**Powered knee-and-ankle prosthetic leg**

**Who and why**
- For people with one leg amputated above the knee, seen at a research clinic.
- An unpowered leg gives little push-off and no help in rising from a chair. This one drives both joints.
- We build 3 a year, each to order for one wearer.

**This wearer**
- Right leg. Knee centre 540 mm above the floor in an EU 46 sneaker, worn over a standard foot shell.
- The limb is nearly round: 122 mm across at 220 mm above the knee centre, with its end 72 mm above that centre.
- The prosthetist must see the skin through the socket.

**Movement**
- Knee: 0 to 120 degrees, 75 Nm peak, 280 degrees/s unloaded.
- Ankle: 20 degrees toe up to 45 toe down, 130 Nm at push-off (about 10 degrees toe up), 350 degrees/s unloaded.
- Level walking at 85 kg for a whole charge without overheating.

**Strength and life**
- The structure carries a 115 kg wearer standing on toe or heel alone.
- One million strides between overhauls.

**Energy and safety**
- 1.8 hours of walking per charge, at an average draw of 66 W.
- If power fails, the knee resists folding and does not collapse freely.

**Size and mass**
- Shank no wider than 130 mm.
- 5.3 kg complete with socket and shoe.

**Fit and alignment**
- Replacement sockets attach by four M6 screws on a 36 mm square, above the usual four-sided alignment pyramid.
- The socket tilts and turns at least 5 degrees each way.

**Sensing and surroundings**
- The leg reads the wearer's intent from its own loads and joint angles, with nothing attached to the body.
- Indoors, dry, with staff present.

---

**What the joints ask**

The ankle sets the scale. It needs 130 Nm at push-off, inside a shoe whose upper is about 86 mm wide there. A motor and reducer on the ankle's own axis would lie across the shoe. A 64 mm motor and two 7 mm cheeks leave 8 mm for a reducer of about 180:1, and the weight would swing at the end of the leg. So I put both motors higher up, one ahead of the shank and one behind it, each turning a ball screw that works a lever: a slider-crank at each joint.

I couple each motor straight to a 12 mm screw of 2 mm lead. At 13,700 rpm the nut runs at 13,700 / 60 x 2 = 457 mm/s. A 2:1 belt would ease the torque, but 280 degrees/s on an 82 mm crank would then ask 24,000 rpm.

**Choosing the knee's crank**

The crank is 82 mm long, set 28 degrees ahead of the thigh's line. The nut pivots 46 mm ahead of the knee and 264 mm below it. The lever is 36 mm with the knee straight, 82 mm at best and 44 mm at 120 degrees. At the straight end 75 Nm needs 75 / 0.0356 = 2.1 kN. With 90% screw efficiency that is 0.75 Nm at the motor, or 37 A at 0.02 Nm/A. A 60 mm crank at the same angle would have a 24 mm lever there and ask 56 A.

The price is a stroke of 142 mm. With the knee straight, the screw's tail reaches 145 mm below the nut's pivot, down inside the shoe's tongue. I enclose it in a closed aluminium tube, 14.8 mm across, that screws into the nut block and does not turn. The pylon has a flute in its front where this tube swings past.

**The ankle's spring and its larger motor**

The ankle's lever is 65 mm long, and its working arm is 54 to 65 mm over the range. At 10 degrees toe up it is 60 mm, so push-off needs 130 / 0.060 = 2.16 kN. A motor alone would take 38 A, and the ankle's amplifier stops at 36 A. A spring round the screw therefore loads from 5 degrees toe down onward. At 39 N/mm it gives 700 N at 10 degrees toe up and leaves the motor about 26 A.

The spring is shot-peened chrome-silicon wire, 5 mm thick. It closes from 70 to 42 mm on the toe-up stop, at about 850 MPa. Its cage screws up or down the motor housing to set where it engages.

Heat decides the motor. I estimate that level walking leaves 35 to 39 Nm rms after the spring's share. A 30 mm motor holding 0.12 Nm gives 340 N on the screw, about 20 Nm at the ankle. So the ankle gets a 40 mm motor ordered to hold 0.24 Nm: 680 N, or 41 Nm at 10 degrees toe up. As drawn, the knee keeps the 30 mm one.

Each screw hangs in one double-row axial bearing rated 6.1 kN static, and a 5 kN load cell sits above each motor. Linkage pins and axles are steel in PTFE-lined bronze bushes, which need no grease.

**A shank that is also the battery box**

An eight-cell lithium pack of 29.6 V and 4 Ah holds 118 Wh. It slides sideways into a housing milled from one 7075 billet, 36 mm deep front to back above the lugs that hold the knee's nut. The main board stands on short posts along the housing's right face with both amplifiers stacked over it. A cover stands over them all on four more spacers, notched so that it lifts off with every plug in. Only the main board's tab stands out above it, and there the stop button and the slide switch stay in reach.

Below the housing a 22 mm post leads to a pylon and the ankle. I considered a second alignment joint there, but the post lies between the ankle drive's two pivots, so any tilt would shift the ankle's neutral and its stops. I make that joint rigid and put all adjustment at the socket. The pylon and the ankle's coupler are made to the wearer's height.

With 115 kg on the toe, 1,130 N acts 151 mm ahead of the post. If the post took all 170 Nm, its 22 mm stem with a 12 mm bore would see 170,000 / 953 = 178 MPa of bending, well under the alloy's yield of about 500. The toe beam's weakest section, at its first pair of large holes, sees 102 MPa.

Urethane bumpers end all four travels. On the straight knee, 75 Nm at 69 mm puts 5 MPa on its two. A 115 kg wearer on the toe would put 11 MPa on them, so they sit 3.5 mm deep in the supports: after about 0.4 mm of squeeze, at some 6 MPa, a heel on each crank lands on the metal below.

**Making three a year**

No tooling pays at this number. Most structural parts are milled or turned from 7075-T6, which asks for round inside corners and faces a cutter can reach. Thin plates are laser cut. The gauge covers, the boards' cover, the guard pad and the hollow socket cap are sintered nylon. The socket is printed in clear PETG with a 4 mm wall and polished, so the skin shows wherever cap, tape and strap leave it bare, and a one-way valve holds it on by suction. Motors, screws, bearings, load cells, foot shell and connectors are bought.

The dowel holes through housing and supports are drilled and reamed together. Those three pieces stay a set, so a support cannot be replaced alone.

**Wires, assembly and service**

Four leads cross the knee. They are tied at a grommet in the right support, with their slack looped between the supports. Three thin leads loop from the shoe up to the board. Load cells in both drives, strain gauges at the socket and in both foot beams, and a potentiometer on each joint give the controller what it needs.

I build the shank first, then hang the foot on its axle. The knee drive, crank plates and knee axle follow, then the moment sensor and the ankle drive. Battery, boards and their cover go in next, then foot shell and shoe, and the socket last. The battery comes out behind four screws, and windows in the bearing housings reach the coupling and locknut.

**Check against the brief**

- Joint ranges: met between the bumpers, 0 to 120 degrees at the knee and 20 up to 45 down at the ankle. Whether the laced shoe lets the ankle use all of it is to be tested.
- Knee torque: met, with the knee's amplifier set to allow 42 A. At 36 A the dead-straight knee would give 73 Nm, and the full 75 only from about 1 degree of flexion. 42 A still gives 75 Nm if the screw's efficiency is only 80%: 0.84 Nm x 3,142 x 0.8 = 2.11 kN, at 35.6 mm.
- Ankle push-off: 130 Nm met at 10 degrees toe up.
- Speed: met at the pack's nominal 29.6 V, with 319 and 402 degrees/s at the longest levers. Below about 26 V the knee falls under its 280; whether the bigger pack's unspent fifth keeps it above that is to be tested. At these speeds the nuts run above their catalogue limit, if only for moments. That stays open: their maker must allow it, or I need a faster type of nut.
- Heat in level walking: to be tested, with the boards' cover on. The ankle margin is thin, and the motor's figures are what I order it to.
- 115 kg on toe or heel: to be tested. I estimate about 200 MPa in the foot block. With the shank upright and all the load on the toe, 170 Nm also presses the knee straight. The bumpers bear 6 x 216 = 1,300 N, or 89 Nm at 69 mm. The other 81 Nm, at 81 mm, put 1 kN on two metal lands of 10 mm2 each, about 50 MPa. Just where the metal takes over hangs on the urethane's stiffness, so that is tested too. The same 170 Nm crosses the moment sensor's 5.5 mm plate. Its stress must be worked out before release, and the plate thickened if need be.
- One million strides: of the parts worked out so far, the ankle nut sets it. At an estimated 800 N and 39 turns a stride, (2.9 / 0.8)^3 million turns is 1.2 million strides. It is renewed yearly; to be tested. Fatigue of the milled parts and wear of the bushes are still to be worked out.
- Charge: missed. 118 / 66 = 1.79 hours, and only if the pack gives its full capacity, so there is no reserve against the 1.8 asked. The pack must grow to 5.1 Ah: 151 x 0.8 / 66 = 1.83 hours with a fifth unspent.
- Power failure: to be tested. A halted amplifier shorts its motor's windings, and two coin cells hold the short when the pack is dead. I expect about 30 degrees/s under 56 Nm at 27 degrees of flexion, but some four times that near straight, where the lever is half as long. That can throw the wearer, so the knee needs the 40 mm motor too, in a housing 8 mm wider that the battery box must make room for: its 0.07 ohm, against about 0.2, cuts both speeds to about a third.
- Shank width: met as drawn, about 118 mm over the screws of the boards' cover and the door. The bigger pack loses about 2 mm of its 30 mm depth to the wider knee motor. Grown only sideways, it would make the shank 145 against 130, so it must grow downward too; its room above the pylon and ahead of the ankle's spring cage is to be checked.
- Mass: missed. I estimate 6.4 kg against 5.3, to be weighed. The larger ankle motor is part of that. The bigger pack and knee motor, with under 0.1 for the screw's sleeve, make it about 6.8, with no cheap cure: will the clinic accept that?
- Socket adjustment: met, 7 degrees each way in tilt and turn.
- Knee height, shoe, limb and socket screws: met, with the knee at 540 mm in an EU 46, a socket 2 x (65 - 4) = 122 mm wide inside at 220 mm, its floor at 68 + 4 = 72 mm, and four M6 on a 36 mm square. The socket is plainly round, so a less regular limb needs its own shape.
- Own sensing: the sensors are all on the leg; how well the controller reads intent from them is to be tested.
- Skin visible: missed in part. Cap and tape hide the lowest 74 mm of the limb, and the strap another 18 mm, more at its buckle; the rest shows. The cap must be printed clear with its hollow left open, so that every face can be polished, and bonded without tape. Its strength and the view past the metal anchor are to be tested; the strap unbuckles.
- Indoors and dry: met only there, and missed at the knee screw. A coin could short bare boards, so they lie under their cover. Its notches leave some 13 mm open beneath the motors' plugs, and the main board's tab stands out above it, so the boards must be lacquered too, all but their connectors and switches. The knee screw is open above its nut, and a finger can catch there. It needs a telescoping sleeve that closes over the bearing housing, as the straight knee leaves only 4.7 mm above the nut. For 142 mm of stroke that takes several stages, which are to be worked out.

Two rubs remain at the shoe. With the knee straight, the screw's tube presses the tongue forward from 9 degrees toe up, and the coupler folds the heel collar from 22 degrees toe down. Both stay open: if they hold the ankle back or wear through, tongue and collar must be cut away there.

The model that follows doesn't yet have the bigger pack, the knee's 40 mm motor, the clear socket cap, the boards' lacquer or the knee screw's sleeve. All five hold up its release, and so do the moment sensor's stress, the clinic's answer on the mass and the nut maker's on speed.

design.py (build123d, millimetres) builds the pieces and their assembly, and ends with product, the parts list, where each made piece names the folder of its shop programs. Part 1 of 4:

FILE: design.py
"""Powered knee and ankle prosthesis: two slider-cranks, each a brushless motor on a ball screw."""

import functools
import math
from bisect import bisect
from itertools import accumulate

from build123d import *


# Axes and pose. x forward, z up, the shank upright.
KNEE_Z, FLEXION, KNEE_TRAVEL = 540, 27, 120
ANKLE_X, ANKLE_Z, TOE_UP, TOE_DOWN = 22, 95, 20, 45
CRANK, CRANK_ANGLE = 82, 28  # ahead of the thigh's line
NUT_X, NUT_Z = 46, 276  # pivot of the knee nut
HANGER_X, HANGER_Z = -47, 416  # upper pivot of the ankle unit, below the sweep of the socket at its greatest tilt
LEVER, LEVER_ANGLE = 65, 14  # behind and below the ankle

# Fits and threads
PITCH = {2: 0.4, 2.5: 0.45, 3: 0.5, 4: 0.7, 5: 0.8, 6: 1, 8: 1.25, 10: 1.5}
CLEAR = {2: 2.4, 2.5: 2.9, 3: 3.4, 4: 4.5, 5: 5.5, 6: 6.6, 10: 11}
FINE, RELIEF = 1, 2  # pitch of the large threads, and the width of their reliefs
RUN, PRESS, LEAD, END_PLAY = 0.04, 0.04, 0.4, 0.1
PIN_D, PIN_SEAT, PIN_HEAD, AXLE_D, AXLE_SEAT = 8, 10, (12, 2), 12, 14
PIN_BUSH, AXLE_BUSH, FLANGE = (7.5, 15), (7, 20), 1  # ISO 3547 flanged bushes, lined with PTFE: length and flange
PIN_KEY, PIN_FLAT, PIN_SCREW = 3.5, (3.5, 5), 5  # each pin's set screw: its place below the head, its flat's radius and length, its own length
BUMPER_T, BUMPER_IN, TROUGH_R, BANK = 4, 2, 2.1, 2  # urethane stops, 95 Shore A, sunk to half their thickness, but for the straight knee's
CLIP_GROOVE, CLIP_T = 6, 0.7  # DIN 6799
STUB_D, STUB_FLAT, POT_D, POT_T = 4, 1.5, 20, 5  # potentiometer with a keyed through-hole
POT_PILOT = 6  # the knee axle centres the potentiometer's holder in this bore
KNEE_PLAY, POT_GAP = 0.4, 0.5  # end play of the cranks on the bushes' flanges; room that keeps the axle's shoulder off the potentiometer through that play

# Prosthetic pyramid and its receiver: four faces on a dome, four M8 set screws
DOME_R, DOME_CENTRE, DOME_D = 25, -11, 40
NECK_H, PYRAMID_H, PYRAMID_TOP, PYRAMID_ROUND, UNDERCUT = 12, 22, 17.2, 19.6, 14
SEAT_R, RECEIVER_BORE, SET_H, SET_SCREW = 17, 25, 17.6, 16
RECEIVER_FLARE = (31, 19)  # the bore widens to this size at this height, so that the socket tilts 7 degrees each way
DOME_SCREW_R, DOME_SCREW_H, PILOT_D, PILOT_H = 13.4, 5.5, 12, 2
ADAPTER_SQUARE, ADAPTER_PLATE, ADAPTER_LOW, ADAPTER_HIGH, RECEIVER_D = 36, 52, 20.5, 25, 46  # four-hole socket adapter
TOE_OUT, RECEIVER_WAIST = 7, 39  # its slots turn the leg so far each way; across the flats that clear the screws' heads

# Knee bracket, in the thigh's frame
SENSOR_Z, SENSOR_X, SENSOR_Y, SENSOR_T, SENSOR_BOSS, SENSOR_HOLES = 21, 44, 78, 5.5, 10, (36, 70)
SENSOR_NOTCH = (21, 13)  # circle and size of the notches between the lobes of its boss
CRANK_IN, CRANK_OUT, CRANK_EYE, CRANK_BOSS, CRANK_POCKET = 31, 39, 11, 9, 3
CRANK_FRONT, CRANK_BACK = ((22, 21), (56, -55)), ((-8, -24), (-30, -6), (-34, 14), (-34, 21))
STOP_BAR, STOP_SCREW_Y = (11.5, 9), 34.4  # lies across the cranks' tails, and meets two bumpers at full flexion
CRANK_RECESS = ((-22, 7), (17, 7), (21, -8), (27, -12), (46, -53), (37, -56), (22, -48), (-4, -19), (-22, -5))
CRANK_WINDOWS = ((21, -13, 9), (21, -29, 10), (36, -47, 13))
KNEE_PLATE, KNEE_PLATE_T, KNEE_PLATE_SCREWS = 66, 1.5, (17, 55)
CLIP_ENDS, CLIP_W, CLIP_SHEET = ((25, -6), (29, -54)), 7, 1.5
KEEPER_R, AXLE_HEAD, AXLE_BORE = 9.5, (26, 2), (7, 59)

# Socket, along the thigh: (radius, height)
SOCKET_OUT = ((0, 68), (36, 72), (54, 86), (59.5, 106), (63.5, 150), (65, 220), (66, 284))
SOCKET_WALL = 4
BRIM_Z, BRIM_SLOPE, BRIM_R, BRIM_FLARE = 246, 10, 12, 70  # the brim is low at the groin and high at the hip, and rolls outward on this radius
CAP_LOW, CAP_RIM, CAP_DISH, CAP_R, CAP_ROUND, CAP_TOP = 56, 50, 34, 62.5, 23, 106
ANCHOR_T, ANCHOR_BOSS, CAP_FLOOR = 4, 11, 5
CAP_WALL, CAP_CORE, CAP_HOLLOW, POWDER_HOLES = 3, 36, 86, (6, 45, 8)  # hollow outside its core, so high; count, circle and size of the powder's holes
CAP_LIP = (126, 1.4)  # top and thickness of the cap's lip, which the tape binds to the socket
WRAP_TOP, WRAP_T, STRAP_Z, STRAP_W, STRAP_T = 146, 2.5, 152, 18, 2.5
WRAP_LAPS, LAP_SEAM = (115, 128, 138), (1.2, 0.5)  # edges of the tape's turns; their width and depth
VALVE_Z, VALVE_HOLE, VALVE_D, VALVE_H, VALVE_PAD = 123, 20, 25, 6, (29, 0.5)  # suction valve on a flat pad on the inner side

# Shank
SUPPORT_IN, SUPPORT_OUT, SUPPORT_EYE, HANGER_EYE = 23, CRANK_IN - FLANGE - KNEE_PLAY / 2, 19, 9
SUPPORT_FRONT, SUPPORT_BACK = (32, -42), ((-20, -44), (-20, -52.5), (-2.5, -76))  # the notch clears the stop bar and the sensor at full flexion
CAP_SCALLOP, TONGUE_BEVEL = 26, (6, 7)  # supports and housing give way to the socket's cap there
SUPPORT_WINDOWS = ((17, -55, 9), (3, -74, 22))
WINDOW_BORE = 14  # of the leads' grommet
# Under 75 N m the two bumpers of the straight knee bear 5.0 MPa, and the two of the bent knee 5.3
BUMPER, BUMPER_RISE, FLEX_BUMPER, FLEX_LEDGE = (18, 6, 1), 3, (12, 21, 1), (8, 6)  # length, width, corner; the ledge's inner end and thickness
NOSE_IN = 3.5  # the straight knee's bumpers are sunk so deep: after about 0.4 of squeeze the cranks land on the supports' metal
HOUSING_Z, HOUSING_X, HOUSING_RIGHT, HOUSING_LEFT, LEDGE, TONGUE = 262, 36, -38, 42, 172, 20
BAY_X, BAY_Z, BAY_LOW, BAY_R, BAY_WALL, LINER = 32, 151, 13, 8.5, 2.5, 1  # battery bay
LEAD_WAY, BOLSTER = (20, 26.5), 3  # width and depth of the channel for the knee motor's leads; wall added under the lugs
DOOR_T, DOOR_SCREWS = 1.5, ((-12.5, 7), (12.5, 7), (-12.5, 168), (12.5, 168))
SUPPORT_SCREWS, DOWEL_X, DOWEL_D, DOWEL_IN = (5, 15), 12.5, 6, 10
LUG_IN, LUG_OUT, LUG_R, LUG_EDGE, LUG_WINDOW = 22.1, 28.9, 11, ((47, 30), (45, 66), (18, 66)), (32, 44, 16)
BLOCK_X, BLOCK_Y, BLOCK_T, BLOCK_TOP, PIVOT_SHOULDER, PIVOT_THREAD = 24, 42, 18, 11, 12, 7
LEAD_HOLE, LEAD_SLIT, LEAD_BORE = (0, 36, 10), 4.5, 7.6  # way of the battery leads, slit toward the door, and the bore of its grommet
POT_Y, POT_FLOOR, POT_RING, POT_BAR, POT_POST, POT_EARS = -41, 1.5, 26, 8, ((-15, -53), (3, -53)), ((-8, -14), (8, -14))

# Lower shank. It lies inside the ankle's linkage, so it is rigid: tilt and toe-out are set at the socket's adapter, and pylon and coupler are made to the wearer's height
POST_D, POST_BORE, POST_FLANGE, POST_FLANGE_T, POST_SCREWS, POST_PILOT = 22, 12, (32, 53), 5, (20, 38), 18
COLLAR_D, COLLAR_FLATS, COLLAR_H, COLLAR_IN = 31, 26, 2, 2.5  # the collar stands on the receiver, and its flats lie in a slot
COLLAR_PLAY = 0.15  # in that slot, so that the spigot alone centres the post
POST_SPIGOT, POST_FLOOR, POST_BOLT = (20, 15), 5, (10, 25)  # spigot, the receiver's floor under it, and the bolt that draws it home
PYLON_TOP, PYLON_LOW, PYLON_D, PYLON_BORE, PYLON_FLOOR, PYLON_SLOT = 195, 137, 44, 38, 8, 2
PYLON_RINGS, PYLON_SCREW_Z, PYLON_SINK, RING_W = (178, 169, 160, 151, 143), 188, 0.5, 2
FLUTE_D, FLUTE_GAP, PYLON_TAPER = 20, 1.6, (32, 22)  # the screw cover swings into a flute in the pylon's front; behind it the bore narrows to this size over this height
SLEEVE_TOP, SLEEVE_D, SLEEVE_T, SPIGOT, SPIGOT_BORE = 224, 43, 1, 13, 29
BLADE_Y, BLADE_X, BLADE_SCREW_X, BLADE_FACE, KEY_ANGLE, KEY_SCREW = 16.8, 34, 10, 24, 70, 16  # the axle's set screw stands on a sloping face
BLADE_WINDOW = (-17, 19, 12)
# The extension lands on two bumpers in the bracket's shelf. 1130 N on the toe, less the spring's share, puts 5.3 MPa on the front one
ANKLE_BUMPER, ANKLE_BUMPER_X, SHELF_X, SHELF, SHELF_TIP = (30, 17, 4.5), (-28, 31), (-46, 49), -14, 6

# Drive head
CLEVIS_R, CLEVIS_HALF, CLEVIS_END, PAD_SCREWS = 7.5, 21.9, 12, (8, 8.5)
SHIM = 0.5  # one at each end of the load cell, peeled until its tightened thread leaves the leads pointing as drawn; 0.05 turns them 14 degrees
CELL_D, CELL_L, CELL_HUB, STUD_D, STUD = 25, 9, 13, 8, 7
TUBE_D, TUBE_BORE, TUBE_TOP, CAP_END, CAP_THREAD = 36, 30.4, 24.5, 30, 33
MOTOR_D, ROTOR_D, MOTOR_L, MOTOR_FACE, MOTOR_SHAFT, MOTOR_PILOT, MOTOR_CIRCLE = 30, 14, 64, 96, (5, 20), 10, 19
ANKLE_MOTOR_D, ANKLE_ROTOR_D, ANKLE_TUBE_D, ANKLE_TUBE_BORE, ANKLE_TOP_THREAD = 40, 19, 44, 40.4, 42  # the ankle's motor is stouter than the knee's, with the same length, face and shaft
FLOOR_END, TUBE_END, NECK_THREAD, SKIRT_D, TUBE_THREAD, TUBE_SLOT = 100, 106, 30, 34.4, (82, 97), (31, 77, 11)
SKIRT_TOP = 98  # a motor housing narrows to its skirt from here
MOTOR_LEAD_BORE, MOTOR_GROMMET = 8, 2.8  # grommet in the top of one window: its bore and length
COUPLING_D, COUPLING_TOP, COUPLING_END, TAIL_D, TAIL_TOP, SHAFT_FLAT = 16, 106, 131, 5, 121, 2
BEARING_BORE, BEARING_D, BEARING_W, BEARING_TOP, NECK_END, SHOULDER_D = 6, 19, 12, 137, 154, 16
RETAINER_THREAD, RETAINER_BORE, RETAINER_SLOT = 20, 15, (3, 1.2)
LOCKNUT_D, LOCKNUT_FLATS, LOCKNUT_T, LOCKNUT_PITCH = 14.5, 12, 5, 0.75
NECK_D, NECK_ROOM, ROOM_END, NECK_SLOT = 23, 19.6, 134.5, (107.5, 136.2, 8)  # the windows reach the coupling's screws and the locknut's
BARREL_D, BARREL_ROOM = 32, 25
SCREW_D, SCREW_LEAD, KNEE_SCREW_END, ANKLE_SCREW_END = 12, 2, 337, 266
NUT_D, NUT_L, NOSE_D, NOSE_L = 20, 22, 18, 10
SHEATH_D, SHEATH_BORE, SHEATH_GAP, SHEATH_POINT = 14.8, 13, 1.2, 140  # closed cover of the knee screw's tail: its room past the screw's end, and the angle of its floor
SHEATH_COLLAR, SHEATH_VENT, SHEATH_FLOOR, SHEATH_ROUND = (16.4, 7), 2, 1.2, 1.5  # its collar under the nut block, whose two vents also take a hook spanner
PAD_TOP, PAD_END, PAD_REACH, PAD_HALF = 22, 20, 36, 22

# It is shot-peened: its safety for millions of strokes is 1.7 at a stride's 10 degrees toe up, 1.3 at the 15 of sitting down and 1.1 on the stop
SPRING_D, SPRING_WIRE, SPRING_FREE, SPRING_SET, SPRING_COILS, ENGAGES = 36, 5, 70, 68.5, 5.5, 5
PULL_D, PULL_BORE, PULL_FLANGE, PULL_T, PULL_SLOT = 25.6, 23.6, (36.6, 2.5), 2, (78, 104, 8)
STRIKER_D, STRIKER_T = 23.4, 2
CAGE_D, CAGE_TOP, STOP_AT, CAGE_BORES, SEAT_THREAD, SEAT_BORE, SEAT_T, RING_T = 41, 90, 112, (35, 33, 37), 38, 25.8, 6, 6
CAGE_HEAD_D, CAGE_HEAD_END = 46.6, 101.5  # the cage's head and the lock ring lie round the motor's housing
COUPLER_L, COUPLER_D, COUPLER_HEAD, COUPLER_BORE, COUPLER_FLOOR, COUPLER_SLOTS = 106, 17, 21, 13, 16, ((20, 37), (45, 62), (70, 87))

# Foot
CHEEK_IN, CHEEK_OUT, CHEEK_R, HEEL_EYE = 9.5, 16.5, 16, 9
BASE_X, TOWER_TOP, TOWER_IN, FOOT_LOW, FOOT_W, TOWER_WINDOW = (-40, 10), -25, 1.5, -63, 56, (10.5, 22)  # the tower is let into the bracket's base
# Four M6 screws of grade 12.9, from below, at 12 kN each: 42 MPa of clamp against the 22 with which 1130 N on the toe lifts the joint
TOWER_SCREWS, TOWER_SCREW_Y, TOWER_GRIP, TOWER_BORE = (-27.5, -2.5), 6, 16.5, 10.5
TOE_ROOT, TOE_SLOPE, TOE_BEAM, TOE_SEAT, TOE_SCREWS = (8, -48), 11, (128, 48, 11), 30, ((9, -14), (9, 14), (23, -14), (23, 14))
HEEL_ROOT, HEEL_SLOPE, HEEL_BEAM, HEEL_SEAT, HEEL_SCREWS = (-38, -50), 12, (46, 40, 7), 19, ((12, -11), (12, 11))
TOE_HOLES, TOE_HOLE_Y, TOE_HOLE_D, HEEL_LIP = (74, 88, 102, 116), 12, 10, (5, 3)
TOE_SLOTS, EDGE_SLOT = ((54, 23), (74, 11), (88, 11), (102, 11)), (4.5, 9)  # place and length; height and depth
TIP_SLOT, ROOT_HOLES, BLIND = 14, (12, 22), 5  # a slot in the toe's tip and two holes in each edge of its root, so deep
# The heel's lip and the toe's land stand level on two plates in the shell, which spread 1130 N to 0.94 MPa
TOE_LAND, SOLE_PLATE, SOLE_PLATE_X = 10, (32, 48, 2), (-57, 151)
# Each beam is thicker at its screws: under 1130 N the holed sections bear 75 and 66 MPa
TOE_STEP, HEEL_STEP = (5, 30, 40, 12), (4, 18, 22, 5.5)  # added thickness, start and end of the ramp, radius at its foot
TOE_COVER, HEEL_COVER, COVER_WALL = (65, 10.5, 58), (45, 9.5, 39), 1.5  # end, height, screws' place
TOE_GUARD, HEEL_GUARD, GUARD_T = (38, 65), (22, 38), 2.5  # start and end of the guards under the beams
TOE_GAUGE, HEEL_GAUGE, COVER_SCREW_Y, SEAT_GAP, COVER_SLOT = 48, 29.5, 7, 3.5, 2.5
ANKLE_CAP_D, ANKLE_CAP_T, ANKLE_CAP_CIRCLE, CAP_LEAD_ANGLE, CAP_LEAD_Z, CAP_SLIT = 33, 8, 13, 120, 2.8, 2.4

# Boards: x forward, y up from the main board's lower edge
BOARD_Z, BOARD_Y, BOARD_T, BOARD_W, BOARD_H, BOARD_TAB = 280, -44, 1.6, 66, 174, (-24, 16, 194)
POST_X, BOARD_SCREW, AMP_ROWS, AMP_W, AMP_H, STANDOFF = 13, (11, 148), (77, 35), 62, 40, 11
STACK_AT, STACK_PINS, POWER_PIN = (0, 14), 11, 2.7
BATTERY_PINS, MOTOR_PINS = (7.2, 10), (6.5, 9)  # pitch, and how far inside the edge
BULLET_OUT, BULLET_H = 14, 8.4  # XT60 and MR60 with their plugs: beyond the edge, and high
BOARD_COVER = (35.5, -2.5, 175, 0.4)  # half width, lower and upper end, and its gap over the main board
# Its notches are open toward the housing, so that it lifts off with every plug in: side, middle, width, and depth from the main board's back
COVER_NOTCHES = ((-1, 22.5, 13, 20), (-1, 40, 23, 23.4), (-1, 50, 19.5, 8), (-1, 114, 14, 9.3), (-1, 136.5, 14, 9.3), (-1, 166, 14, 9.3),
                 (1, 72, 23, 23.4), (1, 89.5, 13, 20), (1, 116, 19, 9.3))
PLUGS = {"moment": (-33, 166, 180), "ankle cell": (-33, 136.5, 180), "tether": (-33, 114, 180), "knee angle": (-4, 184, 0)}
FOOT_PLUG, KNEE_PLUG, BATTERY_PLUG, MOTOR_PLUG, HALL_PLUG = (-33, 50, 180), (33, 116, 0), (-22, 0, 270), (31, -5, 0), (31, 12.5, 0)

# Foot shell and sneaker: rows (x, half width, low, high, fullness, widest line)
SHELL_ROWS = ((-76, 33, 18, 190, 4, 55), (-35, 35, 16, 190, 4, 55), (15, 36, 14, 190, 4, 52), (45, 38, 12, 146, 3.2, 46), (78, 42, 10, 100, 2.6, 38),
              (120, 46, 8, 76, 2.5, 32), (160, 45, 10, 60, 2.5, 31), (209, 38, 17, 52, 2.5, 33))
SHOE_ROWS = ((-84, 40, 8, 200, 4, 55), (-40, 42, 8, 200, 4, 55), (15, 43, 15, 200, 4, 52), (52, 45, 12, 178, 3.2, 46), (86, 48, 7, 133, 2.4, 38),
             (120, 51, 6, 101, 2.3, 33), (150, 51, 6, 84, 2.4, 31), (180, 48, 8, 73, 2.5, 33), (227, 42, 14, 68, 2.5, 38))
HEEL_LEAN, SHELL_RIM, INSOLE = 0.08, 131, ((-100, 28.5), (150, 17.5), (240, 28))
COLLAR = ((-95, 122), (-74, 128), (-64, 125), (-54, 115), (-31, 111), (-7, 125), (24, 147), (46, 142), (66, 132), (92, 136))
SOLE_PLAN = ((-91, 0), (-79, 31), (-40, 47), (10, 48), (40, 49), (90, 55), (140, 57), (190, 50), (222, 27), (232, 0))
SOLE_LINE = ((-100, 10), (-68, 4), (-20, 3), (8, 6), (33, 14), (52, 10), (84, 3), (130, 3), (172, 3), (203, 9), (236, 29))
MIDSOLE_TOP, OUTSOLE_T, TREADS = ((-100, 50), (-20, 48), (50, 38), (130, 29), (190, 32), (240, 44)), 3, (92, 120, 148, 176)
TONGUE_ROWS = ((112, 98, 24, 22), (135, 85, 27, 26), (160, 80, 28, 26), (178, 78, 23, 20), (187, 76, 15, 9), (191, 75, 8, 3))  # height, front, half width, sweep
LACE_ROWS, LACE_HALF, EYELET_D, TOP_EYELET = (96, 110, 124, 138, 152), 19, 5, (28, 135)
SHOE_SEAMS, SEAM_W = (((-77, 101), (-46, 90), (-30, 54)), ((40, 122), (72, 100), (124, 79)), ((161, 61), (173, 48), (179, 35))), 1.5  # heel counter, eyestay, toe cap
AIR_WINDOW, FLEX_GROOVES = (-43, 23, 58, 13), (137, 151, 165, 179)  # in the midsole: the heel's window (place, length, height), and the forefoot's grooves


def polar(r, degrees):
    return r * math.cos(math.radians(degrees)), r * math.sin(math.radians(degrees))


def heel_pin(toe_down=0):
    """The lever's pin, from the ankle."""
    return polar(LEVER, 180 + LEVER_ANGLE - toe_down)


def ankle_length(toe_down=0):
    x, z = heel_pin(toe_down)
    return math.hypot(ANKLE_X + x - HANGER_X, ANKLE_Z + z - HANGER_Z)


def knee_length(flexion=FLEXION):
    x, z = polar(CRANK, CRANK_ANGLE + flexion - 90)
    return math.hypot(x - NUT_X, KNEE_Z + z - NUT_Z)


def flexed(x, z):
    """A point of the thigh at full flexion, from the knee."""
    return polar(math.hypot(x, z), math.degrees(math.atan2(z, x)) + KNEE_TRAVEL)


def dome_height(r):
    return DOME_CENTRE + math.sqrt(DOME_R ** 2 - r ** 2)


def at(x, y, z, normal=(0, 0, 1)):
    """Place of a hole or a screw, whose head looks along the normal."""
    return Plane((x, y, z), z_dir=normal).location


def side(y):
    """Side view plane at y; extrusions from it run toward -y."""
    return Plane.XZ.offset(-y)


def hung(top, low):
    """Frame at a unit's upper pivot, whose -z runs to the lower one."""
    return Pos(top[0], 0, top[1]) * Rot(0, math.degrees(math.atan2(top[0] - low[0], top[1] - low[1])), 0)


LEFT, RIGHT, FRONT, BACK, DOWN = (0, 1, 0), (0, -1, 0), (1, 0, 0), (-1, 0, 0), (0, 0, -1)
ON_FLOOR, HANGING = (Align.CENTER, Align.CENTER, Align.MIN), (Align.CENTER, Align.CENTER, Align.MAX)
CRANK_PIN = polar(CRANK, CRANK_ANGLE - 90)
CRANK_TIP = (polar(CRANK, CRANK_ANGLE + FLEXION - 90)[0], KNEE_Z + polar(CRANK, CRANK_ANGLE + FLEXION - 90)[1])
LEVER_TIP = (ANKLE_X + heel_pin()[0], ANKLE_Z + heel_pin()[1])
SEAT_H = dome_height(SEAT_R)
PYRAMID_NECK = PYRAMID_TOP - 2 * (PYRAMID_H - NECK_H) * math.tan(math.radians(UNDERCUT))
PULL_L = round(ankle_length(ENGAGES) - COUPLER_L + PULL_T - STOP_AT, 1)  # the striker meets its floor at ENGAGES
PULL_AT = ankle_length() - COUPLER_L + PULL_T - PULL_L
SEAT_AT = STOP_AT + PULL_FLANGE[1] + SPRING_SET
SPRING_FITTED = SEAT_AT - PULL_AT - PULL_FLANGE[1]
CELL_TOP = CLEVIS_END + SHIM
CELL_MID, CELL_END, CAP_FACE = CELL_TOP + CELL_L / 2, CELL_TOP + CELL_L, CELL_TOP + CELL_L + SHIM
NOSE_SEAT = (round(CRANK_PIN[0] - CRANK_BOSS - BUMPER_T - END_PLAY / 2, 1), CRANK_PIN[1] + BUMPER_RISE)  # of the straight knee's bumper
FLEX_SEAT = (CRANK_BACK[2][0] + STOP_BAR[0] / 2, CRANK_BACK[2][1] - BUMPER_T - END_PLAY / 2)  # of the bent knee's, in the flexed thigh's frame
BLADE_EYE = BUMPER_IN - SHELF - BUMPER_T - END_PLAY / 2
BEARING_END = BEARING_TOP + BEARING_W
RECEIVER_FLOOR = COLLAR_IN + POST_SPIGOT[1] + 1
SHEATH_TOP, SHEATH_THREAD = BLOCK_TOP - NOSE_L, BLOCK_T - NOSE_L
SHEATH_DEPTH = round(KNEE_SCREW_END - knee_length(0) + SHEATH_TOP + SHEATH_GAP, 1)
SWING = math.degrees(math.asin(CRANK / math.hypot(NUT_X, KNEE_Z - NUT_Z)) - math.atan2(NUT_X, KNEE_Z - NUT_Z))  # the knee unit's greatest lean

# Frames
KNEE = Pos(0, 0, KNEE_Z)
THIGH = KNEE * Rot(0, -FLEXION, 0)
PYRAMID = THIGH * Pos(0, 0, SENSOR_Z + SENSOR_BOSS)
HOUSING = Pos(0, 0, HOUSING_Z)
LOW_PYRAMID = Pos(0, 0, SLEEVE_TOP) * Rot(180, 0, 0)
ANKLE = Pos(ANKLE_X, 0, ANKLE_Z)
KNEE_UNIT, ANKLE_UNIT = UNITS = hung(CRANK_TIP, (NUT_X, NUT_Z)), hung((HANGER_X, HANGER_Z), LEVER_TIP)
NUT_BLOCK = KNEE_UNIT * Pos(0, 0, -knee_length())
FLUTE = Pos(NUT_X, 0, NUT_Z - PYLON_LOW) * Rot(0, SWING, 0) * Pos((FLUTE_D - SHEATH_D) / 2 - FLUTE_GAP, 0, 0)  # in the pylon's frame
COUPLER = ANKLE_UNIT * Pos(0, 0, -ankle_length())
AXLE_KEY = Rot(0, -KEY_ANGLE, 0)
ANKLE_STOPS = [Rot(0, angle, 0) * Pos(0, 0, -BLADE_EYE) for angle in (TOE_DOWN, -TOE_UP)]
TOE = Pos(TOE_ROOT[0], 0, TOE_ROOT[1]) * Rot(0, TOE_SLOPE, 0)
HEEL = Pos(HEEL_ROOT[0], 0, HEEL_ROOT[1]) * Rot(0, 0, 180) * Rot(0, HEEL_SLOPE, 0)
TOWER_X = [(beam * Pos(-SEAT_GAP, 0, 0)).position.X for beam in (HEEL, TOE)]
LANDS = ANKLE * HEEL * Pos(HEEL_BEAM[0], 0, -HEEL_LIP[1]), ANKLE * TOE * Pos(TOE_BEAM[0] - TOE_LAND, 0, 0)
SOLE_PLATES = [Pos(x, 0, land.position.Z - SOLE_PLATE[2]) for x, land in zip(SOLE_PLATE_X, LANDS)]
BOARD = Pos(0, 0, BOARD_Z) * side(BOARD_Y).location
AMPS = [BOARD * Pos(0, row, BOARD_T + STANDOFF) * Rot(0, 0, turn) for row, turn in zip(AMP_ROWS, (0, 180))]
KNEE_PLATE_AT = Plane((CRANK_FRONT[0][0], 0, CRANK_FRONT[0][1]), x_dir=(CRANK_FRONT[1][0] - CRANK_FRONT[0][0], 0, CRANK_FRONT[1][1] - CRANK_FRONT[0][1]),
                      z_dir=(CRANK_FRONT[0][1] - CRANK_FRONT[1][1], 0, CRANK_FRONT[1][0] - CRANK_FRONT[0][0])).location

# Hole patterns, each shared by the pieces that it joins and by its screws
BOTH = (-1, 1)
DOME_HOLES = [at(*polar(DOME_SCREW_R, a), 0) for a in range(0, 360, 90)]
SENSOR_CORNERS = [at(i * SENSOR_HOLES[0] / 2, j * SENSOR_HOLES[1] / 2, 0) for j in BOTH for i in BOTH]
ADAPTER_HOLES = [at(i * ADAPTER_SQUARE / 2, j * ADAPTER_SQUARE / 2, 0, DOWN) for j in BOTH for i in BOTH]
SET_TIPS = [Rot(0, 0, a) * Pos(PYRAMID_TOP / 2 - (PYRAMID_H - SET_H) * math.tan(math.radians(UNDERCUT)), 0, SET_H) * Rot(0, 90 + UNDERCUT, 0) for a in range(0, 360, 90)]
STOP_HOLES = [at(FLEX_SEAT[0], j * STOP_SCREW_Y, CRANK_BACK[2][1]) for j in BOTH]
TOWER_HOLES = [at(x, j * TOWER_SCREW_Y, TOWER_TOP, DOWN) for x in TOWER_SCREWS for j in BOTH]
CRANK_KEY, HANGER_KEY, LEVER_KEY = (at(CRANK_PIN[0], PIN_KEY - CRANK_OUT, CRANK_PIN[1], DOWN), at(HANGER_X, PIN_KEY - SUPPORT_OUT, HANGER_Z - KNEE_Z, BACK),
                                    at(heel_pin()[0], PIN_KEY - CHEEK_OUT, heel_pin()[1], BACK))  # from each pin's axis out along its set screw
KNEE_PLATE_HOLES = [at(s, j * SENSOR_HOLES[1] / 2, 0) for j in BOTH for s in KNEE_PLATE_SCREWS]
SUPPORT_HOLES, DOWEL_HOLES = [(0, LEDGE + z) for z in SUPPORT_SCREWS], [(i * DOWEL_X, LEDGE + TONGUE / 2) for i in BOTH]
POST_HOLES = [at(i * POST_SCREWS[0] / 2, j * POST_SCREWS[1] / 2, 0, DOWN) for j in BOTH for i in BOTH]
PYLON_HOLES = [Rot(0, 0, a) * at(PYLON_D / 2 - PYLON_SINK, 0, 0, FRONT) for a in range(0, 360, 90)]
MOTOR_HOLES = [at(*polar(MOTOR_CIRCLE / 2, a), 0, DOWN) for a in range(0, 360, 120)]
SHEATH_VENTS = [at(0, j * SHEATH_COLLAR[0] / 2, -SHEATH_THREAD - SHEATH_COLLAR[1] + 1.25 * SHEATH_VENT, (0, j, 0)) for j in BOTH]
CAP_HOLES = [polar(ANKLE_CAP_CIRCLE, a) for a in (60, 180, 300)]
CAP_LEAD = Rot(0, 0, CAP_LEAD_ANGLE) * at(ANKLE_CAP_D / 2, 0, CAP_LEAD_Z, FRONT)
BOARD_HOLES = [(i * x, y) for x, y in (BOARD_SCREW, *((POST_X, row) for row in AMP_ROWS)) for i in BOTH]
AMP_HOLES = [(i * POST_X, 0) for i in BOTH]
BATTERY_HOLES = [(BATTERY_PLUG[0] + i * BATTERY_PINS[0] / 2, BATTERY_PINS[1]) for i in BOTH]
PHASE_HOLES = [(MOTOR_PLUG[0] - MOTOR_PINS[1], MOTOR_PLUG[1] + j * MOTOR_PINS[0]) for j in (-1, 0, 1)]


def half(*points):
    """Half section (radius, z) of a round piece."""
    with BuildSketch(Plane.XZ) as sketch:
        Polygon(*points, align=None)
    return sketch.sketch


def below(*points):
    """Half section (diameter, depth) of a piece of a drive unit."""
    return half(*[(d / 2, -t) for d, t in points])


def tangent(centre, r, point, way):
    """Where a line from the point touches the circle, on its left (1) or right (-1)."""
    dx, dy = point[0] - centre[0], point[1] - centre[1]
    x, y = polar(r, math.degrees(math.atan2(dy, dx) - way * math.acos(r / math.hypot(dx, dy))))
    return centre[0] + x, centre[1] + y


def corners(sketch, *points):
    return [v for v in sketch.vertices() if any(math.hypot(v.X - x, v.Y - y) < 0.01 for x, y in points)]


def drilled(d, depth, lead=0):
    """A hole below each active location, with a lead-in chamfer."""
    Cylinder(d / 2, depth, align=HANGING, mode=Mode.SUBTRACT)
    if lead:
        Cone(d / 2, d / 2 + lead, lead, align=HANGING, mode=Mode.SUBTRACT)


def tapped(d, depth):
    """A blind thread, with its tap drill's run-on."""
    drilled(d, depth)
    drilled(d - PITCH[d], depth + 2 * PITCH[d])


def sunk(d, depth, recess=0):
    """A countersunk clearance hole for ISO 10642; the head's top lies at the location."""
    drilled(CLEAR[d], depth, (2.24 * d - CLEAR[d]) / 2)
    if recess:
        Cylinder(1.12 * d, recess, align=ON_FLOOR, mode=Mode.SUBTRACT)


def slots(top, end, width, count, reach, first=0):
    """Lengthwise windows round a tube, between two depths."""
    for k in range(count):
        with BuildSketch(Plane.XZ.rotated((0, 0, first + k * 360 / count))) as window:
            with Locations((0, -(top + end) / 2)):
                SlotOverall(abs(end - top), width, rotation=90)
        extrude(window.sketch, reach, mode=Mode.SUBTRACT)


# Sculpted bodies


def cross_section(x, w, z0, z1, n, mid):
    """Outline across x: half width w at height mid, z0 to z1 high; n is the fullness of its upper half."""
    edges, lean = [], HEEL_LEAN * min(1, max(0, (15 - x) / 60))
    for high, power in ((z1 - mid, n), (z0 - mid, 4)):
        turns = [k * math.pi / 400 for k in range(401)]
        fine = [Vector(x, w * math.copysign(abs(math.cos(t)) ** (2 / power), math.cos(t)), mid + high * (abs(math.sin(t)) ** (2 / power) if 0 < k < 400 else 0)) for k, t in enumerate(turns)]
        fine = [p + Vector(lean * (p.Z - mid), 0, 0) for p in fine]
        run = [0, *accumulate((b - a).length for a, b in zip(fine, fine[1:]))]
        spots = [(bisect(run, s := run[-1] * k / 12) - 1, s) for k in range(1, 12)]
        points = [fine[0], *(fine[i] + (fine[i + 1] - fine[i]) * ((s - run[i]) / (run[i + 1] - run[i])) for i, s in spots), fine[-1]]
        ways = [Vector(lean * way * high, 0, way * high).normalized() * (run[-1] / 12) for way in (1, -1)]
        edges.append(Edge.make_spline(points, ways, parameters=list(range(13)), scale=False))
    return Wire(edges)


def evened(rows, count=36):
    """Rows at even steps, on curves that pass through the given ones and never overshoot them."""
    steps = [math.hypot(b[0] - a[0], max(abs(v - u) for u, v in zip(a[1:4], b[1:4]))) for a, b in zip(rows, rows[1:])]
    rates = [[(v - u) / h for u, v in zip(a, b)] for a, b, h in zip(rows, rows[1:], steps)]
    slopes = [rates[0], *([2 * p * q / (p + q) if p * q > 0 else 0 for p, q in zip(a, b)] for a, b in zip(rates, rates[1:])), rates[-1]]
    out = []
    for i in range(count):
        s, k = i * sum(steps) / (count - 1), 0
        while k < len(steps) - 1 and s > steps[k]:
            s, k = s - steps[k], k + 1
        t, h = s / steps[k], steps[k]
        out.append([(1 + 2 * t) * (1 - t) ** 2 * a + t * (1 - t) ** 2 * h * p + t * t * (3 - 2 * t) * b + t * t * (t - 1) * h * q for a, b, p, q in zip(rows[k], rows[k + 1], slopes[k], slopes[k + 1])])
    return out


@functools.cache
def last(rows, grow=0.0, heel=34, toe=42):
    """A foot's shape through its rows, with an upright round heel and a domed toe."""
    rows = [(x, w + grow, z0 - grow, z1 + grow, n, mid) for x, w, z0, z1, n, mid in rows]
    shares = (0.12, 0.2, 0.3, 0.4, 0.5, 0.6, 0.7, 0.8, 0.87, 0.93, 0.97, 0.99, 1)
    x, w, z0, z1, n, mid = rows[0]
    back = [(x - grow + (heel + grow) * (1 - math.sqrt(1 - f * f)), w * f, z0, z1, n, mid) for f in shares]
    x, w, z0, z1, n, mid = rows[-1]
    front = [(x + grow - (toe + grow) * (1 - math.sqrt(1 - f * f)), w * f, mid + (z0 - mid) * f, mid + (z1 - mid) * f, n, mid) for f in shares]
    return Solid.make_loft([cross_section(*r) for r in evened(back + rows[1:-1] + front[::-1])])


def beyond(line, z, smooth=True, width=140):
    """All that lies between a line of the side view and the height z."""
    with BuildPart() as part:
        with BuildSketch(side(width / 2)):
            with BuildLine():
                Spline(*line) if smooth else Polyline(*line)
                Polyline(line[-1], (line[-1][0], z), (line[0][0], z), line[0])
            make_face()
        extrude(amount=width, dir=RIGHT)
    return part.part


@functools.cache
def socket_line():
    return Spline(*SOCKET_OUT, tangents=((1, 0), (0.02, 1)))


def socket_radius(z):
    return socket_line().intersect(Axis((0, z, 0), (1, 0, 0))).vertices()[0].X


def valve_place():
    """On the socket's pad, square to its wall."""
    return at(0, socket_radius(VALVE_Z), VALVE_Z, (0, 2, socket_radius(VALVE_Z - 1) - socket_radius(VALVE_Z + 1))) * Pos(0, 0, VALVE_PAD[1])


def valve_way(d):
    with Locations(valve_place()):
        Cylinder(d / 2, 4 * SOCKET_WALL, mode=Mode.SUBTRACT)


# Socket


def socket_section(grow):
    """The socket's half section, filled, grown or shrunk by a wall."""
    marks = [socket_line() @ (k / 16) + (socket_line() % (k / 16)).rotate(Axis.Z, -90) * grow for k in range(17)]
    with BuildSketch(Plane.XZ) as sketch:
        with BuildLine():
            Spline((0, marks[0].Y), *marks[1:], tangents=((1, 0), (0.02, 1)))
            Polyline(marks[-1], (marks[-1].X, marks[-1].Y + abs(grow) + 1), (0, marks[-1].Y + abs(grow) + 1), (0, marks[0].Y))
        make_face()
    return sketch.sketch


def make_socket():
    outer, inner = socket_section(0), socket_section(-SOCKET_WALL)
    with BuildPart() as cup:
        revolve(outer, Axis.Z)
        with Locations(valve_place()):
            Cylinder(VALVE_PAD[0] / 2, SOCKET_WALL, align=HANGING)
        revolve(inner, Axis.Z, mode=Mode.SUBTRACT)
        valve_way(VALVE_HOLE + 0.3)
        split(bisect_by=Plane.XY.offset(BRIM_Z), keep=Keep.BOTTOM)
    rim = cup.faces().sort_by(Axis.Z)[-1]
    bore, outside = sorted(math.hypot(v.X, v.Y) for v in rim.vertices())
    groin = Axis((0, bore + BRIM_R, BRIM_Z), BACK)
    with BuildPart() as brim:
        with BuildSketch(Plane.XZ):
            SlotArc(Edge.make_circle(BRIM_R - (outside - bore) / 2, Plane((bore + BRIM_R, BRIM_Z, 0)), 180 - BRIM_FLARE, 180), outside - bore)
        revolve(axis=Axis.Z)
        split(bisect_by=Plane.XY.offset(BRIM_Z))
    with BuildPart() as part:
        add(cup.part)
        revolve(rim, groin, BRIM_SLOPE)
        add(brim.part.rotate(groin, BRIM_SLOPE))
    return part.part


def make_socket_cap():
    room, lip, skin = socket_section(0.1), band(CAP_TOP - 1, CAP_LIP[0], CAP_LIP[1]), socket_section(CAP_WALL)
    (count, circle, d), corner = POWDER_HOLES, (CAP_R - CAP_WALL, CAP_RIM + CAP_WALL)
    with BuildPart() as hollow:
        with BuildSketch(Plane.XZ) as outline:
            Polygon((CAP_CORE, CAP_LOW + CAP_WALL), (CAP_DISH + 4 + CAP_WALL / 2, corner[1]), corner, (corner[0], CAP_HOLLOW), (CAP_CORE, CAP_HOLLOW), align=None)
            fillet(corners(outline, corner), CAP_ROUND - CAP_WALL - 0.5)
        revolve(axis=Axis.Z)
        revolve(skin, Axis.Z, mode=Mode.SUBTRACT)
        with Locations([(*polar(circle, k * 360 / count), CAP_LOW + 2 * CAP_FLOOR) for k in range(count)]):
            Cylinder(d / 2, CAP_ROUND, align=ON_FLOOR)
    with BuildPart() as part:
        with BuildSketch(Plane.XZ) as outline:
            Polygon((0, CAP_LOW), (CAP_DISH, CAP_LOW), (CAP_DISH + 4, CAP_RIM), (CAP_R, CAP_RIM), (CAP_R, CAP_TOP), (0, CAP_TOP), align=None)
            fillet(corners(outline, (CAP_R, CAP_RIM)), CAP_ROUND)
            fillet(corners(outline, (CAP_DISH + 4, CAP_RIM)), 2)
        revolve(axis=Axis.Z)
        add(lip)
        revolve(room, Axis.Z, mode=Mode.SUBTRACT)
        add(hollow.part, mode=Mode.SUBTRACT)
        with BuildSketch(Plane.XZ.offset(-CAP_R + 12)):  # the lip is open round the valve
            with Locations((0, CAP_LIP[0])):
                SlotCenterToCenter(2 * (CAP_LIP[0] - VALVE_Z), VALVE_PAD[0] + 1, rotation=90)
        extrude(amount=-20, mode=Mode.SUBTRACT)
        with BuildSketch(Plane.XY.offset(CAP_LOW + CAP_FLOOR)):  # bed of the anchor
            RectangleRounded(ADAPTER_PLATE + 0.6, ADAPTER_PLATE + 0.6, 7.3)
        extrude(amount=CAP_TOP - CAP_LOW, mode=Mode.SUBTRACT)
        with Locations([Pos(0, 0, CAP_LOW) * hole for hole in ADAPTER_HOLES]):
            drilled(ANCHOR_BOSS + 0.6, CAP_FLOOR)
    return part.part


def make_socket_anchor():
    """z = 0 on the receiver. Its bosses pass through the cap's floor, so that the screws clamp metal."""
    with BuildPart() as part:
        with BuildSketch(Plane.XY.offset(CAP_FLOOR)):
            RectangleRounded(ADAPTER_PLATE, ADAPTER_PLATE, 7)
            Circle(RECEIVER_BORE / 2, mode=Mode.SUBTRACT)
        extrude(amount=ANCHOR_T)
        with Locations(ADAPTER_HOLES):
            Cylinder(ANCHOR_BOSS / 2, CAP_FLOOR, align=HANGING)
            drilled(6, CAP_FLOOR + ANCHOR_T)
    return part.part


def band(low, high, thick, inside=0):
    with BuildPart() as part:
        with BuildSketch(Plane.XZ):
            with Locations((0, low)):
                Rectangle(90, high - low, align=Align.MIN)
        revolve(axis=Axis.Z)
        revolve(socket_section(thick), Axis.Z, mode=Mode.INTERSECT)
        revolve(socket_section(inside), Axis.Z, mode=Mode.SUBTRACT)
    return part.part


def make_socket_wrap():
    tape, lip = band(CAP_TOP, WRAP_TOP, WRAP_T), band(CAP_TOP - 1, CAP_LIP[0], CAP_LIP[1], -1)
    seams = [band(z, z + LAP_SEAM[0], WRAP_T + 1, WRAP_T - LAP_SEAM[1]) for z in WRAP_LAPS]
    with BuildPart() as part:
        add(tape)
        add([lip, *seams], mode=Mode.SUBTRACT)
        valve_way(VALVE_PAD[0] + 0.5)
    return part.part


def make_strap():
    r = socket_radius(STRAP_Z + STRAP_W) + 1
    with BuildPart() as part:
        add(band(STRAP_Z, STRAP_Z + STRAP_W, STRAP_T))
        with BuildSketch(Plane.YZ.offset(r)):  # buckle
            with Locations((0, STRAP_Z + STRAP_W / 2 + 3)):
                RectangleRounded(26, 38, 5)
        extrude(amount=7)
        fillet(part.faces().sort_by(Axis.X)[-1].edges(), 2)
    return part.part


def seat(part_top):
    """The room in a receiver: the dome's seat and the flared bore round the pyramid."""
    r, wide = RECEIVER_BORE / 2, RECEIVER_FLARE[0] / 2
    with BuildSketch(Plane.XZ) as sketch:
        with BuildLine():
            RadiusArc((r, dome_height(r)), (SEAT_R, SEAT_H), DOME_R)
            Polyline((SEAT_R, SEAT_H), (0, SEAT_H), (0, part_top), (wide, part_top), (wide, RECEIVER_FLARE[1]), (r, dome_height(r)))
        make_face()
    return sketch.sketch


def make_receiver():
    r = RECEIVER_D / 2
    with BuildPart() as part:
        revolve(half((0, SEAT_H), (r - 1, SEAT_H), (r, SEAT_H + 1), (r, ADAPTER_LOW), (0, ADAPTER_LOW)), Axis.Z)
        Box(RECEIVER_WAIST, RECEIVER_WAIST, ADAPTER_LOW, rotation=(0, 0, 45), align=ON_FLOOR, mode=Mode.INTERSECT)
        with BuildSketch(Plane.XY.offset(ADAPTER_LOW)):
            RectangleRounded(ADAPTER_PLATE, ADAPTER_PLATE, 7)
            for a in range(45, 360, 90):
                SlotArc(Edge.make_circle(ADAPTER_SQUARE / math.sqrt(2), Plane.XY, a - TOE_OUT, a + TOE_OUT), CLEAR[6], mode=Mode.SUBTRACT)
        extrude(amount=ADAPTER_HIGH - ADAPTER_LOW)
        revolve(seat(ADAPTER_HIGH), Axis.Z, mode=Mode.SUBTRACT)
        with Locations([tip * Pos(0, 0, 20) for tip in SET_TIPS]):
            drilled(8, 19)
    return part.part


def pyramid_head():
    """The four undercut faces on their round blank."""
    with BuildPart() as part:
        for z, width in ((NECK_H, PYRAMID_NECK), (PYRAMID_H, PYRAMID_TOP)):
            with BuildSketch(Plane.XY.offset(z)):
                Rectangle(width, width)
        loft()
        Cylinder(PYRAMID_ROUND / 2, PYRAMID_H, align=ON_FLOOR, mode=Mode.INTERSECT)
    return part.part


def dome_section(r, *rest):
    """Half section of a dome that reaches out to r; the rest runs from there back to the axis."""
    flat = math.sqrt(DOME_R ** 2 - (NECK_H - DOME_CENTRE) ** 2)
    with BuildSketch(Plane.XZ) as sketch:
        with BuildLine():
            RadiusArc((flat, NECK_H), (r, dome_height(r)), DOME_R)
            Polyline((r, dome_height(r)), *rest, (0, NECK_H), (flat, NECK_H))
        make_face()
    return sketch.sketch

def make_pyramid():
    r, p = DOME_D / 2, PILOT_D / 2
    with BuildPart() as part:
        revolve(dome_section(r, (r, LEAD), (r - LEAD, 0), (p + LEAD, 0), (p, LEAD), (p, 2 * PILOT_H), (0, 2 * PILOT_H)), Axis.Z)
        add(pyramid_head())
        with Locations([Pos(0, 0, DOME_SCREW_H) * hole for hole in DOME_HOLES]):
            sunk(4, DOME_SCREW_H, NECK_H - DOME_SCREW_H)
    return part.part


# Knee bracket


def make_moment_sensor():
    with BuildPart() as part:
        with BuildSketch() as plan:
            RectangleRounded(SENSOR_X, SENSOR_Y, 2)
            with Locations((0, -SENSOR_Y / 2), (0, SENSOR_Y / 2)):  # the ends bear on their corners only
                RectangleRounded(SENSOR_HOLES[0] - 9, 16, 6, mode=Mode.SUBTRACT)
        extrude(amount=SENSOR_T)
        Cylinder(DOME_D / 2, SENSOR_BOSS, align=ON_FLOOR)
        with Locations([at(*polar(SENSOR_NOTCH[0], a), SENSOR_BOSS) for a in range(45, 360, 90)]):
            drilled(SENSOR_NOTCH[1], SENSOR_BOSS - SENSOR_T)
        Cylinder((PILOT_D - RUN) / 2, SENSOR_BOSS + PILOT_H, align=ON_FLOOR)
        with Locations([Pos(0, 0, SENSOR_T) * hole for hole in SENSOR_CORNERS]):
            drilled(CLEAR[4], SENSOR_T)
        with Locations([Pos(0, 0, SENSOR_BOSS) * hole for hole in DOME_HOLES]):
            drilled(4, SENSOR_BOSS)
    return part.part


def make_moment_gauge():
    with BuildPart() as part:
        with BuildSketch():
            Ellipse(16, 20)
        extrude(amount=-3)
        fillet(part.faces().sort_by(Axis.Z)[0].edges(), 2)
    return part.part


def crank_plate():
    """The right plate, with what both have."""
    rim = (*CRANK_FRONT, tangent(CRANK_PIN, CRANK_EYE, CRANK_FRONT[1], 1), CRANK_PIN, tangent(CRANK_PIN, CRANK_EYE, CRANK_BACK[0], -1), *CRANK_BACK)
    thick, brow = CRANK_OUT - CRANK_IN, (CRANK_PIN[0], NOSE_SEAT[1] + BUMPER[0] / 2)
    with BuildPart() as part:
        with BuildSketch(side(-CRANK_IN)) as outline:
            Polygon(*rim[::-1], align=None)
            with Locations(CRANK_PIN):
                Circle(CRANK_EYE)
            fillet(corners(outline, CRANK_FRONT[1], *CRANK_BACK[:2]), 8)
            for x, z, d in CRANK_WINDOWS:
                with Locations((x, z)):
                    Circle(d / 2, mode=Mode.SUBTRACT)
        extrude(amount=thick)
        with BuildSketch(side(-SUPPORT_IN)):  # boss that guides the clevis and meets the bumper
            with Locations(CRANK_PIN):
                Circle(CRANK_BOSS)
            with Locations((CRANK_PIN[0], NOSE_SEAT[1])):
                Rectangle(CRANK_BOSS, BUMPER[0], align=(Align.MAX, Align.CENTER))
            Polygon(CRANK_PIN, tangent(CRANK_PIN, CRANK_BOSS, brow, 1), brow, align=None)
            with Locations(CRANK_PIN):  # heel that lands on the support once the bumper is squeezed
                Rectangle(CRANK_BOSS, CRANK_BOSS, align=Align.MAX)
        extrude(amount=CRANK_IN - SUPPORT_IN)
        with Locations((CRANK_BACK[2][0], -CRANK_OUT, CRANK_BACK[2][1])):  # rebate for the stop bar
            Box(STOP_BAR[0] + END_PLAY, thick, STOP_BAR[1], align=Align.MIN, mode=Mode.SUBTRACT)
        with BuildSketch(side(CRANK_POCKET - CRANK_OUT)) as recess:
            Polygon(*CRANK_RECESS[::-1], align=None)
            fillet(recess.vertices(), 3.5)
            Circle(AXLE_HEAD[0] / 2 + 0.5)
        extrude(amount=CRANK_POCKET, mode=Mode.SUBTRACT)
        with Locations(at(0, -CRANK_OUT, 0, RIGHT)):
            drilled(AXLE_D, thick, LEAD)
        with Locations(at(CRANK_PIN[0], -CRANK_OUT, CRANK_PIN[1], RIGHT)):
            drilled(PIN_D, CRANK_OUT - SUPPORT_IN, LEAD)
        with Locations([Pos(0, 0, SENSOR_Z) * hole for hole in SENSOR_CORNERS[:2]] + STOP_HOLES[:1]):
            tapped(4, 9)
        with Locations([KNEE_PLATE_AT * hole for hole in KNEE_PLATE_HOLES[:2]]):
            tapped(3, 6)
    return part.part


def make_crank_right():
    with BuildPart() as part:
        add(crank_plate())
        with Locations([at(x, -CRANK_OUT, z, RIGHT) for x, z in CLIP_ENDS]):
            drilled(2, CRANK_OUT - CRANK_IN)
        with Locations(CRANK_KEY * Pos(0, 0, CRANK_EYE)):
            drilled(3, CRANK_EYE)
    return part.part


def make_crank_left():
    with BuildPart() as part:
        add(mirror(crank_plate(), Plane.XZ, mode=Mode.PRIVATE))
        with Locations(at(-KEEPER_R, CRANK_OUT, 0, LEFT)):
            drilled(3, CRANK_OUT - CRANK_IN)
    return part.part


def make_stop_bar():
    """In the thigh's frame."""
    with BuildPart() as part:
        with Locations((FLEX_SEAT[0], 0, CRANK_BACK[2][1])):
            Box(STOP_BAR[0], 2 * CRANK_OUT, STOP_BAR[1], align=ON_FLOOR)
        with Locations([Pos(0, 0, STOP_BAR[1]) * hole for hole in STOP_HOLES]):
            sunk(4, STOP_BAR[1])
    return part.part


def make_knee_plate():
    with BuildPart() as part:
        with BuildSketch():
            with Locations((KNEE_PLATE / 2, 0)):
                RectangleRounded(KNEE_PLATE, 2 * CRANK_OUT, 2)
            with Locations((KNEE_PLATE, 0)):  # room for the guard pad
                RectangleRounded(10, 2 * PAD_HALF + 4, 4, mode=Mode.SUBTRACT)
            with Locations(KNEE_PLATE_HOLES):
                Circle(CLEAR[3] / 2, mode=Mode.SUBTRACT)
        extrude(amount=KNEE_PLATE_T)
    return part.part


def make_lead_clip():
    """Bridges the right crank's recess, where the tether is tucked in when one is used."""
    with BuildPart() as part:
        with BuildSketch():
            SlotArc(Edge.make_line(*CLIP_ENDS), CLIP_W)
            with Locations(*CLIP_ENDS):
                Circle(CLEAR[2] / 2, mode=Mode.SUBTRACT)
        extrude(amount=CLIP_SHEET)
    return part.part


def keyed_stub(start, end):
    """The flat that turns a potentiometer's rotor."""
    with Locations((STUB_FLAT, 0, start + 0.5)):
        Box(STUB_D, STUB_D, end - start, align=(Align.MIN, Align.CENTER, Align.MIN), mode=Mode.SUBTRACT)


def make_knee_axle():
    """z runs from the leg's middle toward the potentiometer."""
    r, s, (head, head_t), end = (AXLE_D - RUN) / 2, (STUB_D - RUN) / 2, AXLE_HEAD, -POT_Y + POT_T
    pilot, pilot_end, neck = (POT_PILOT - 0.1) / 2, -POT_Y - POT_GAP, CRANK_POCKET - CRANK_OUT
    with BuildPart() as part:
        revolve(half((0, neck - head_t), (head / 2 - LEAD, neck - head_t), (head / 2, neck - head_t + LEAD), (head / 2, neck), (r, neck),
                     (r, CRANK_OUT - 1), (r - 1, CRANK_OUT), (pilot, CRANK_OUT), (pilot, pilot_end - 0.3), (pilot - 0.3, pilot_end), (s, pilot_end), (s, end - LEAD), (s - LEAD, end), (0, end)), Axis.Z)
        keyed_stub(pilot_end - 0.5, end)
        with Locations(at(-KEEPER_R, 0, neck)):
            drilled(CLEAR[3], head_t)
        with Locations(at(0, 0, neck - head_t, DOWN)):
            drilled(*AXLE_BORE)
    return part.part


def pin(grip):
    """A linkage pin with a head, a flat for its set screw and the groove of a DIN 6799 ring; z = 0 under the head."""
    d, (head, head_t), groove = PIN_D - RUN, PIN_HEAD, grip + END_PLAY
    with BuildPart() as part:
        revolve(below((0, -head_t), (head - 2 * LEAD, -head_t), (head, LEAD - head_t), (head, 0), (d, 0), (d, groove), (CLIP_GROOVE, groove), (CLIP_GROOVE, groove + CLIP_T + 0.05),
                      (d, groove + CLIP_T + 0.05), (d, groove + 2), (d - 1, groove + 2.5), (0, groove + 2.5)), Axis.Z)
        with Locations((-PIN_FLAT[0], 0, -PIN_KEY)):
            Box(1, PIN_D, PIN_FLAT[1], align=(Align.MAX, Align.CENTER, Align.CENTER), mode=Mode.SUBTRACT)
    return part.part


def make_crank_pin():
    return pin(2 * CRANK_OUT)


def make_hanger_pin():
    return pin(2 * SUPPORT_OUT)


def make_lever_pin():
    return pin(2 * CHEEK_OUT)


def bush(bore, seat_d, length, flange):
    """A wrapped, flanged plain bearing that runs dry; z = 0 under the flange."""
    d, end = seat_d + PRESS, length - FLANGE
    with BuildPart() as part:
        revolve(below((bore + 0.6, -FLANGE), (flange, -FLANGE), (flange, 0), (d, 0), (d, end - 0.6), (d - 0.5, end), (bore, end), (bore, 0.3 - FLANGE)), Axis.Z)
    return part.part


def make_pin_bush():
    return bush(PIN_D, PIN_SEAT, *PIN_BUSH)


def make_axle_bush():
    return bush(AXLE_D, AXLE_SEAT, *AXLE_BUSH)


# Shank


def support_plate():
    """The right support, about the knee, with what both have."""
    thick, low, ear, x = SUPPORT_OUT - SUPPORT_IN, HOUSING_Z + LEDGE + END_PLAY - KNEE_Z, (HANGER_X, HANGER_Z - KNEE_Z), HOUSING_X / 2
    nose_half, ledge_half = [pad[0] / 2 + TROUGH_R + BANK for pad in (BUMPER, FLEX_BUMPER)]
    nose = (SUPPORT_FRONT, *[(NOSE_SEAT[0] + NOSE_IN, NOSE_SEAT[1] - way * nose_half) for way in BOTH], (x, -92))
    notch = [flexed(FLEX_SEAT[0] + along, FLEX_SEAT[1] + BUMPER_IN) for along in (ledge_half, -ledge_half - 6)]
    under = (-x - 3, low)
    with BuildPart() as part:
        with BuildSketch(side(-SUPPORT_IN)) as outline:
            Polygon((0, 0), tangent((0, 0), SUPPORT_EYE, notch[0], 1), *notch, *SUPPORT_BACK, tangent(ear, HANGER_EYE, SUPPORT_BACK[-1], -1), ear, tangent(ear, HANGER_EYE, under, 1), under,
                    (x, low), *nose[::-1], tangent((0, 0), SUPPORT_EYE, nose[0], -1), align=None)
            Circle(SUPPORT_EYE)
            with Locations(ear):
                Circle(HANGER_EYE)
            fillet(corners(outline, SUPPORT_BACK[-1]), CAP_SCALLOP)
            fillet(corners(outline, *SUPPORT_BACK[:2], under, nose[0], nose[3]), 4.5)
            fillet(corners(outline, notch[1]), 3.2)
            for wx, wz, d in SUPPORT_WINDOWS:
                with Locations((wx, wz)):
                    Circle(d / 2, mode=Mode.SUBTRACT)
        extrude(amount=thick)
        with BuildSketch(side(-FLEX_LEDGE[0])):  # ledge that widens the seat of the bent knee's bumper
            with Locations(flexed(FLEX_SEAT[0], FLEX_SEAT[1] + (BUMPER_IN - FLEX_LEDGE[1]) / 2)):
                Rectangle(2 * ledge_half, FLEX_LEDGE[1] + BUMPER_IN, rotation=KNEE_TRAVEL)
        extrude(amount=SUPPORT_IN - FLEX_LEDGE[0])
        with BuildSketch(side(0)):  # troughs of both bumpers
            with Locations((NOSE_SEAT[0] + TROUGH_R, NOSE_SEAT[1])):
                SlotCenterToCenter(BUMPER[0], 2 * TROUGH_R, rotation=90)
            with Locations(flexed(FLEX_SEAT[0], FLEX_SEAT[1] + TROUGH_R)):
                SlotCenterToCenter(FLEX_BUMPER[0], 2 * TROUGH_R, rotation=KNEE_TRAVEL)
        extrude(amount=SUPPORT_OUT, mode=Mode.SUBTRACT)
        for y, normal in ((-SUPPORT_OUT, RIGHT), (-SUPPORT_IN, LEFT)):
            with Locations(at(0, y, 0, normal)):
                drilled(AXLE_SEAT, thick, LEAD)
            with Locations(at(ear[0], y, ear[1], normal)):
                drilled(PIN_D, thick, LEAD)
        with Locations([at(hx, -SUPPORT_OUT, HOUSING_Z + hz - KNEE_Z, RIGHT) for hx, hz in SUPPORT_HOLES]):
            drilled(CLEAR[5], thick)
        with Locations([at(hx, -SUPPORT_OUT, HOUSING_Z + hz - KNEE_Z, RIGHT) for hx, hz in DOWEL_HOLES]):
            drilled(DOWEL_D, thick)
    return part.part


def make_support_right():
    with BuildPart() as part:
        add(support_plate())
        with Locations([at(x, -SUPPORT_OUT, z, RIGHT) for x, z in POT_POST]):
            drilled(3, SUPPORT_OUT - SUPPORT_IN)
        with Locations(HANGER_KEY * Pos(0, 0, HANGER_EYE)):
            drilled(3, HANGER_EYE)
    return part.part


def make_support_left():
    with BuildPart() as part:
        add(mirror(support_plate(), Plane.XZ, mode=Mode.PRIVATE))
    return part.part


def bumper(length, width, corner):
    with BuildPart() as part:
        with BuildSketch():
            RectangleRounded(length, width, corner)
        extrude(amount=BUMPER_T)
    return part.part


def make_bumper():
    return bumper(*BUMPER)


def make_flexion_bumper():
    return bumper(*FLEX_BUMPER)


def make_ankle_bumper():
    return bumper(*ANKLE_BUMPER)
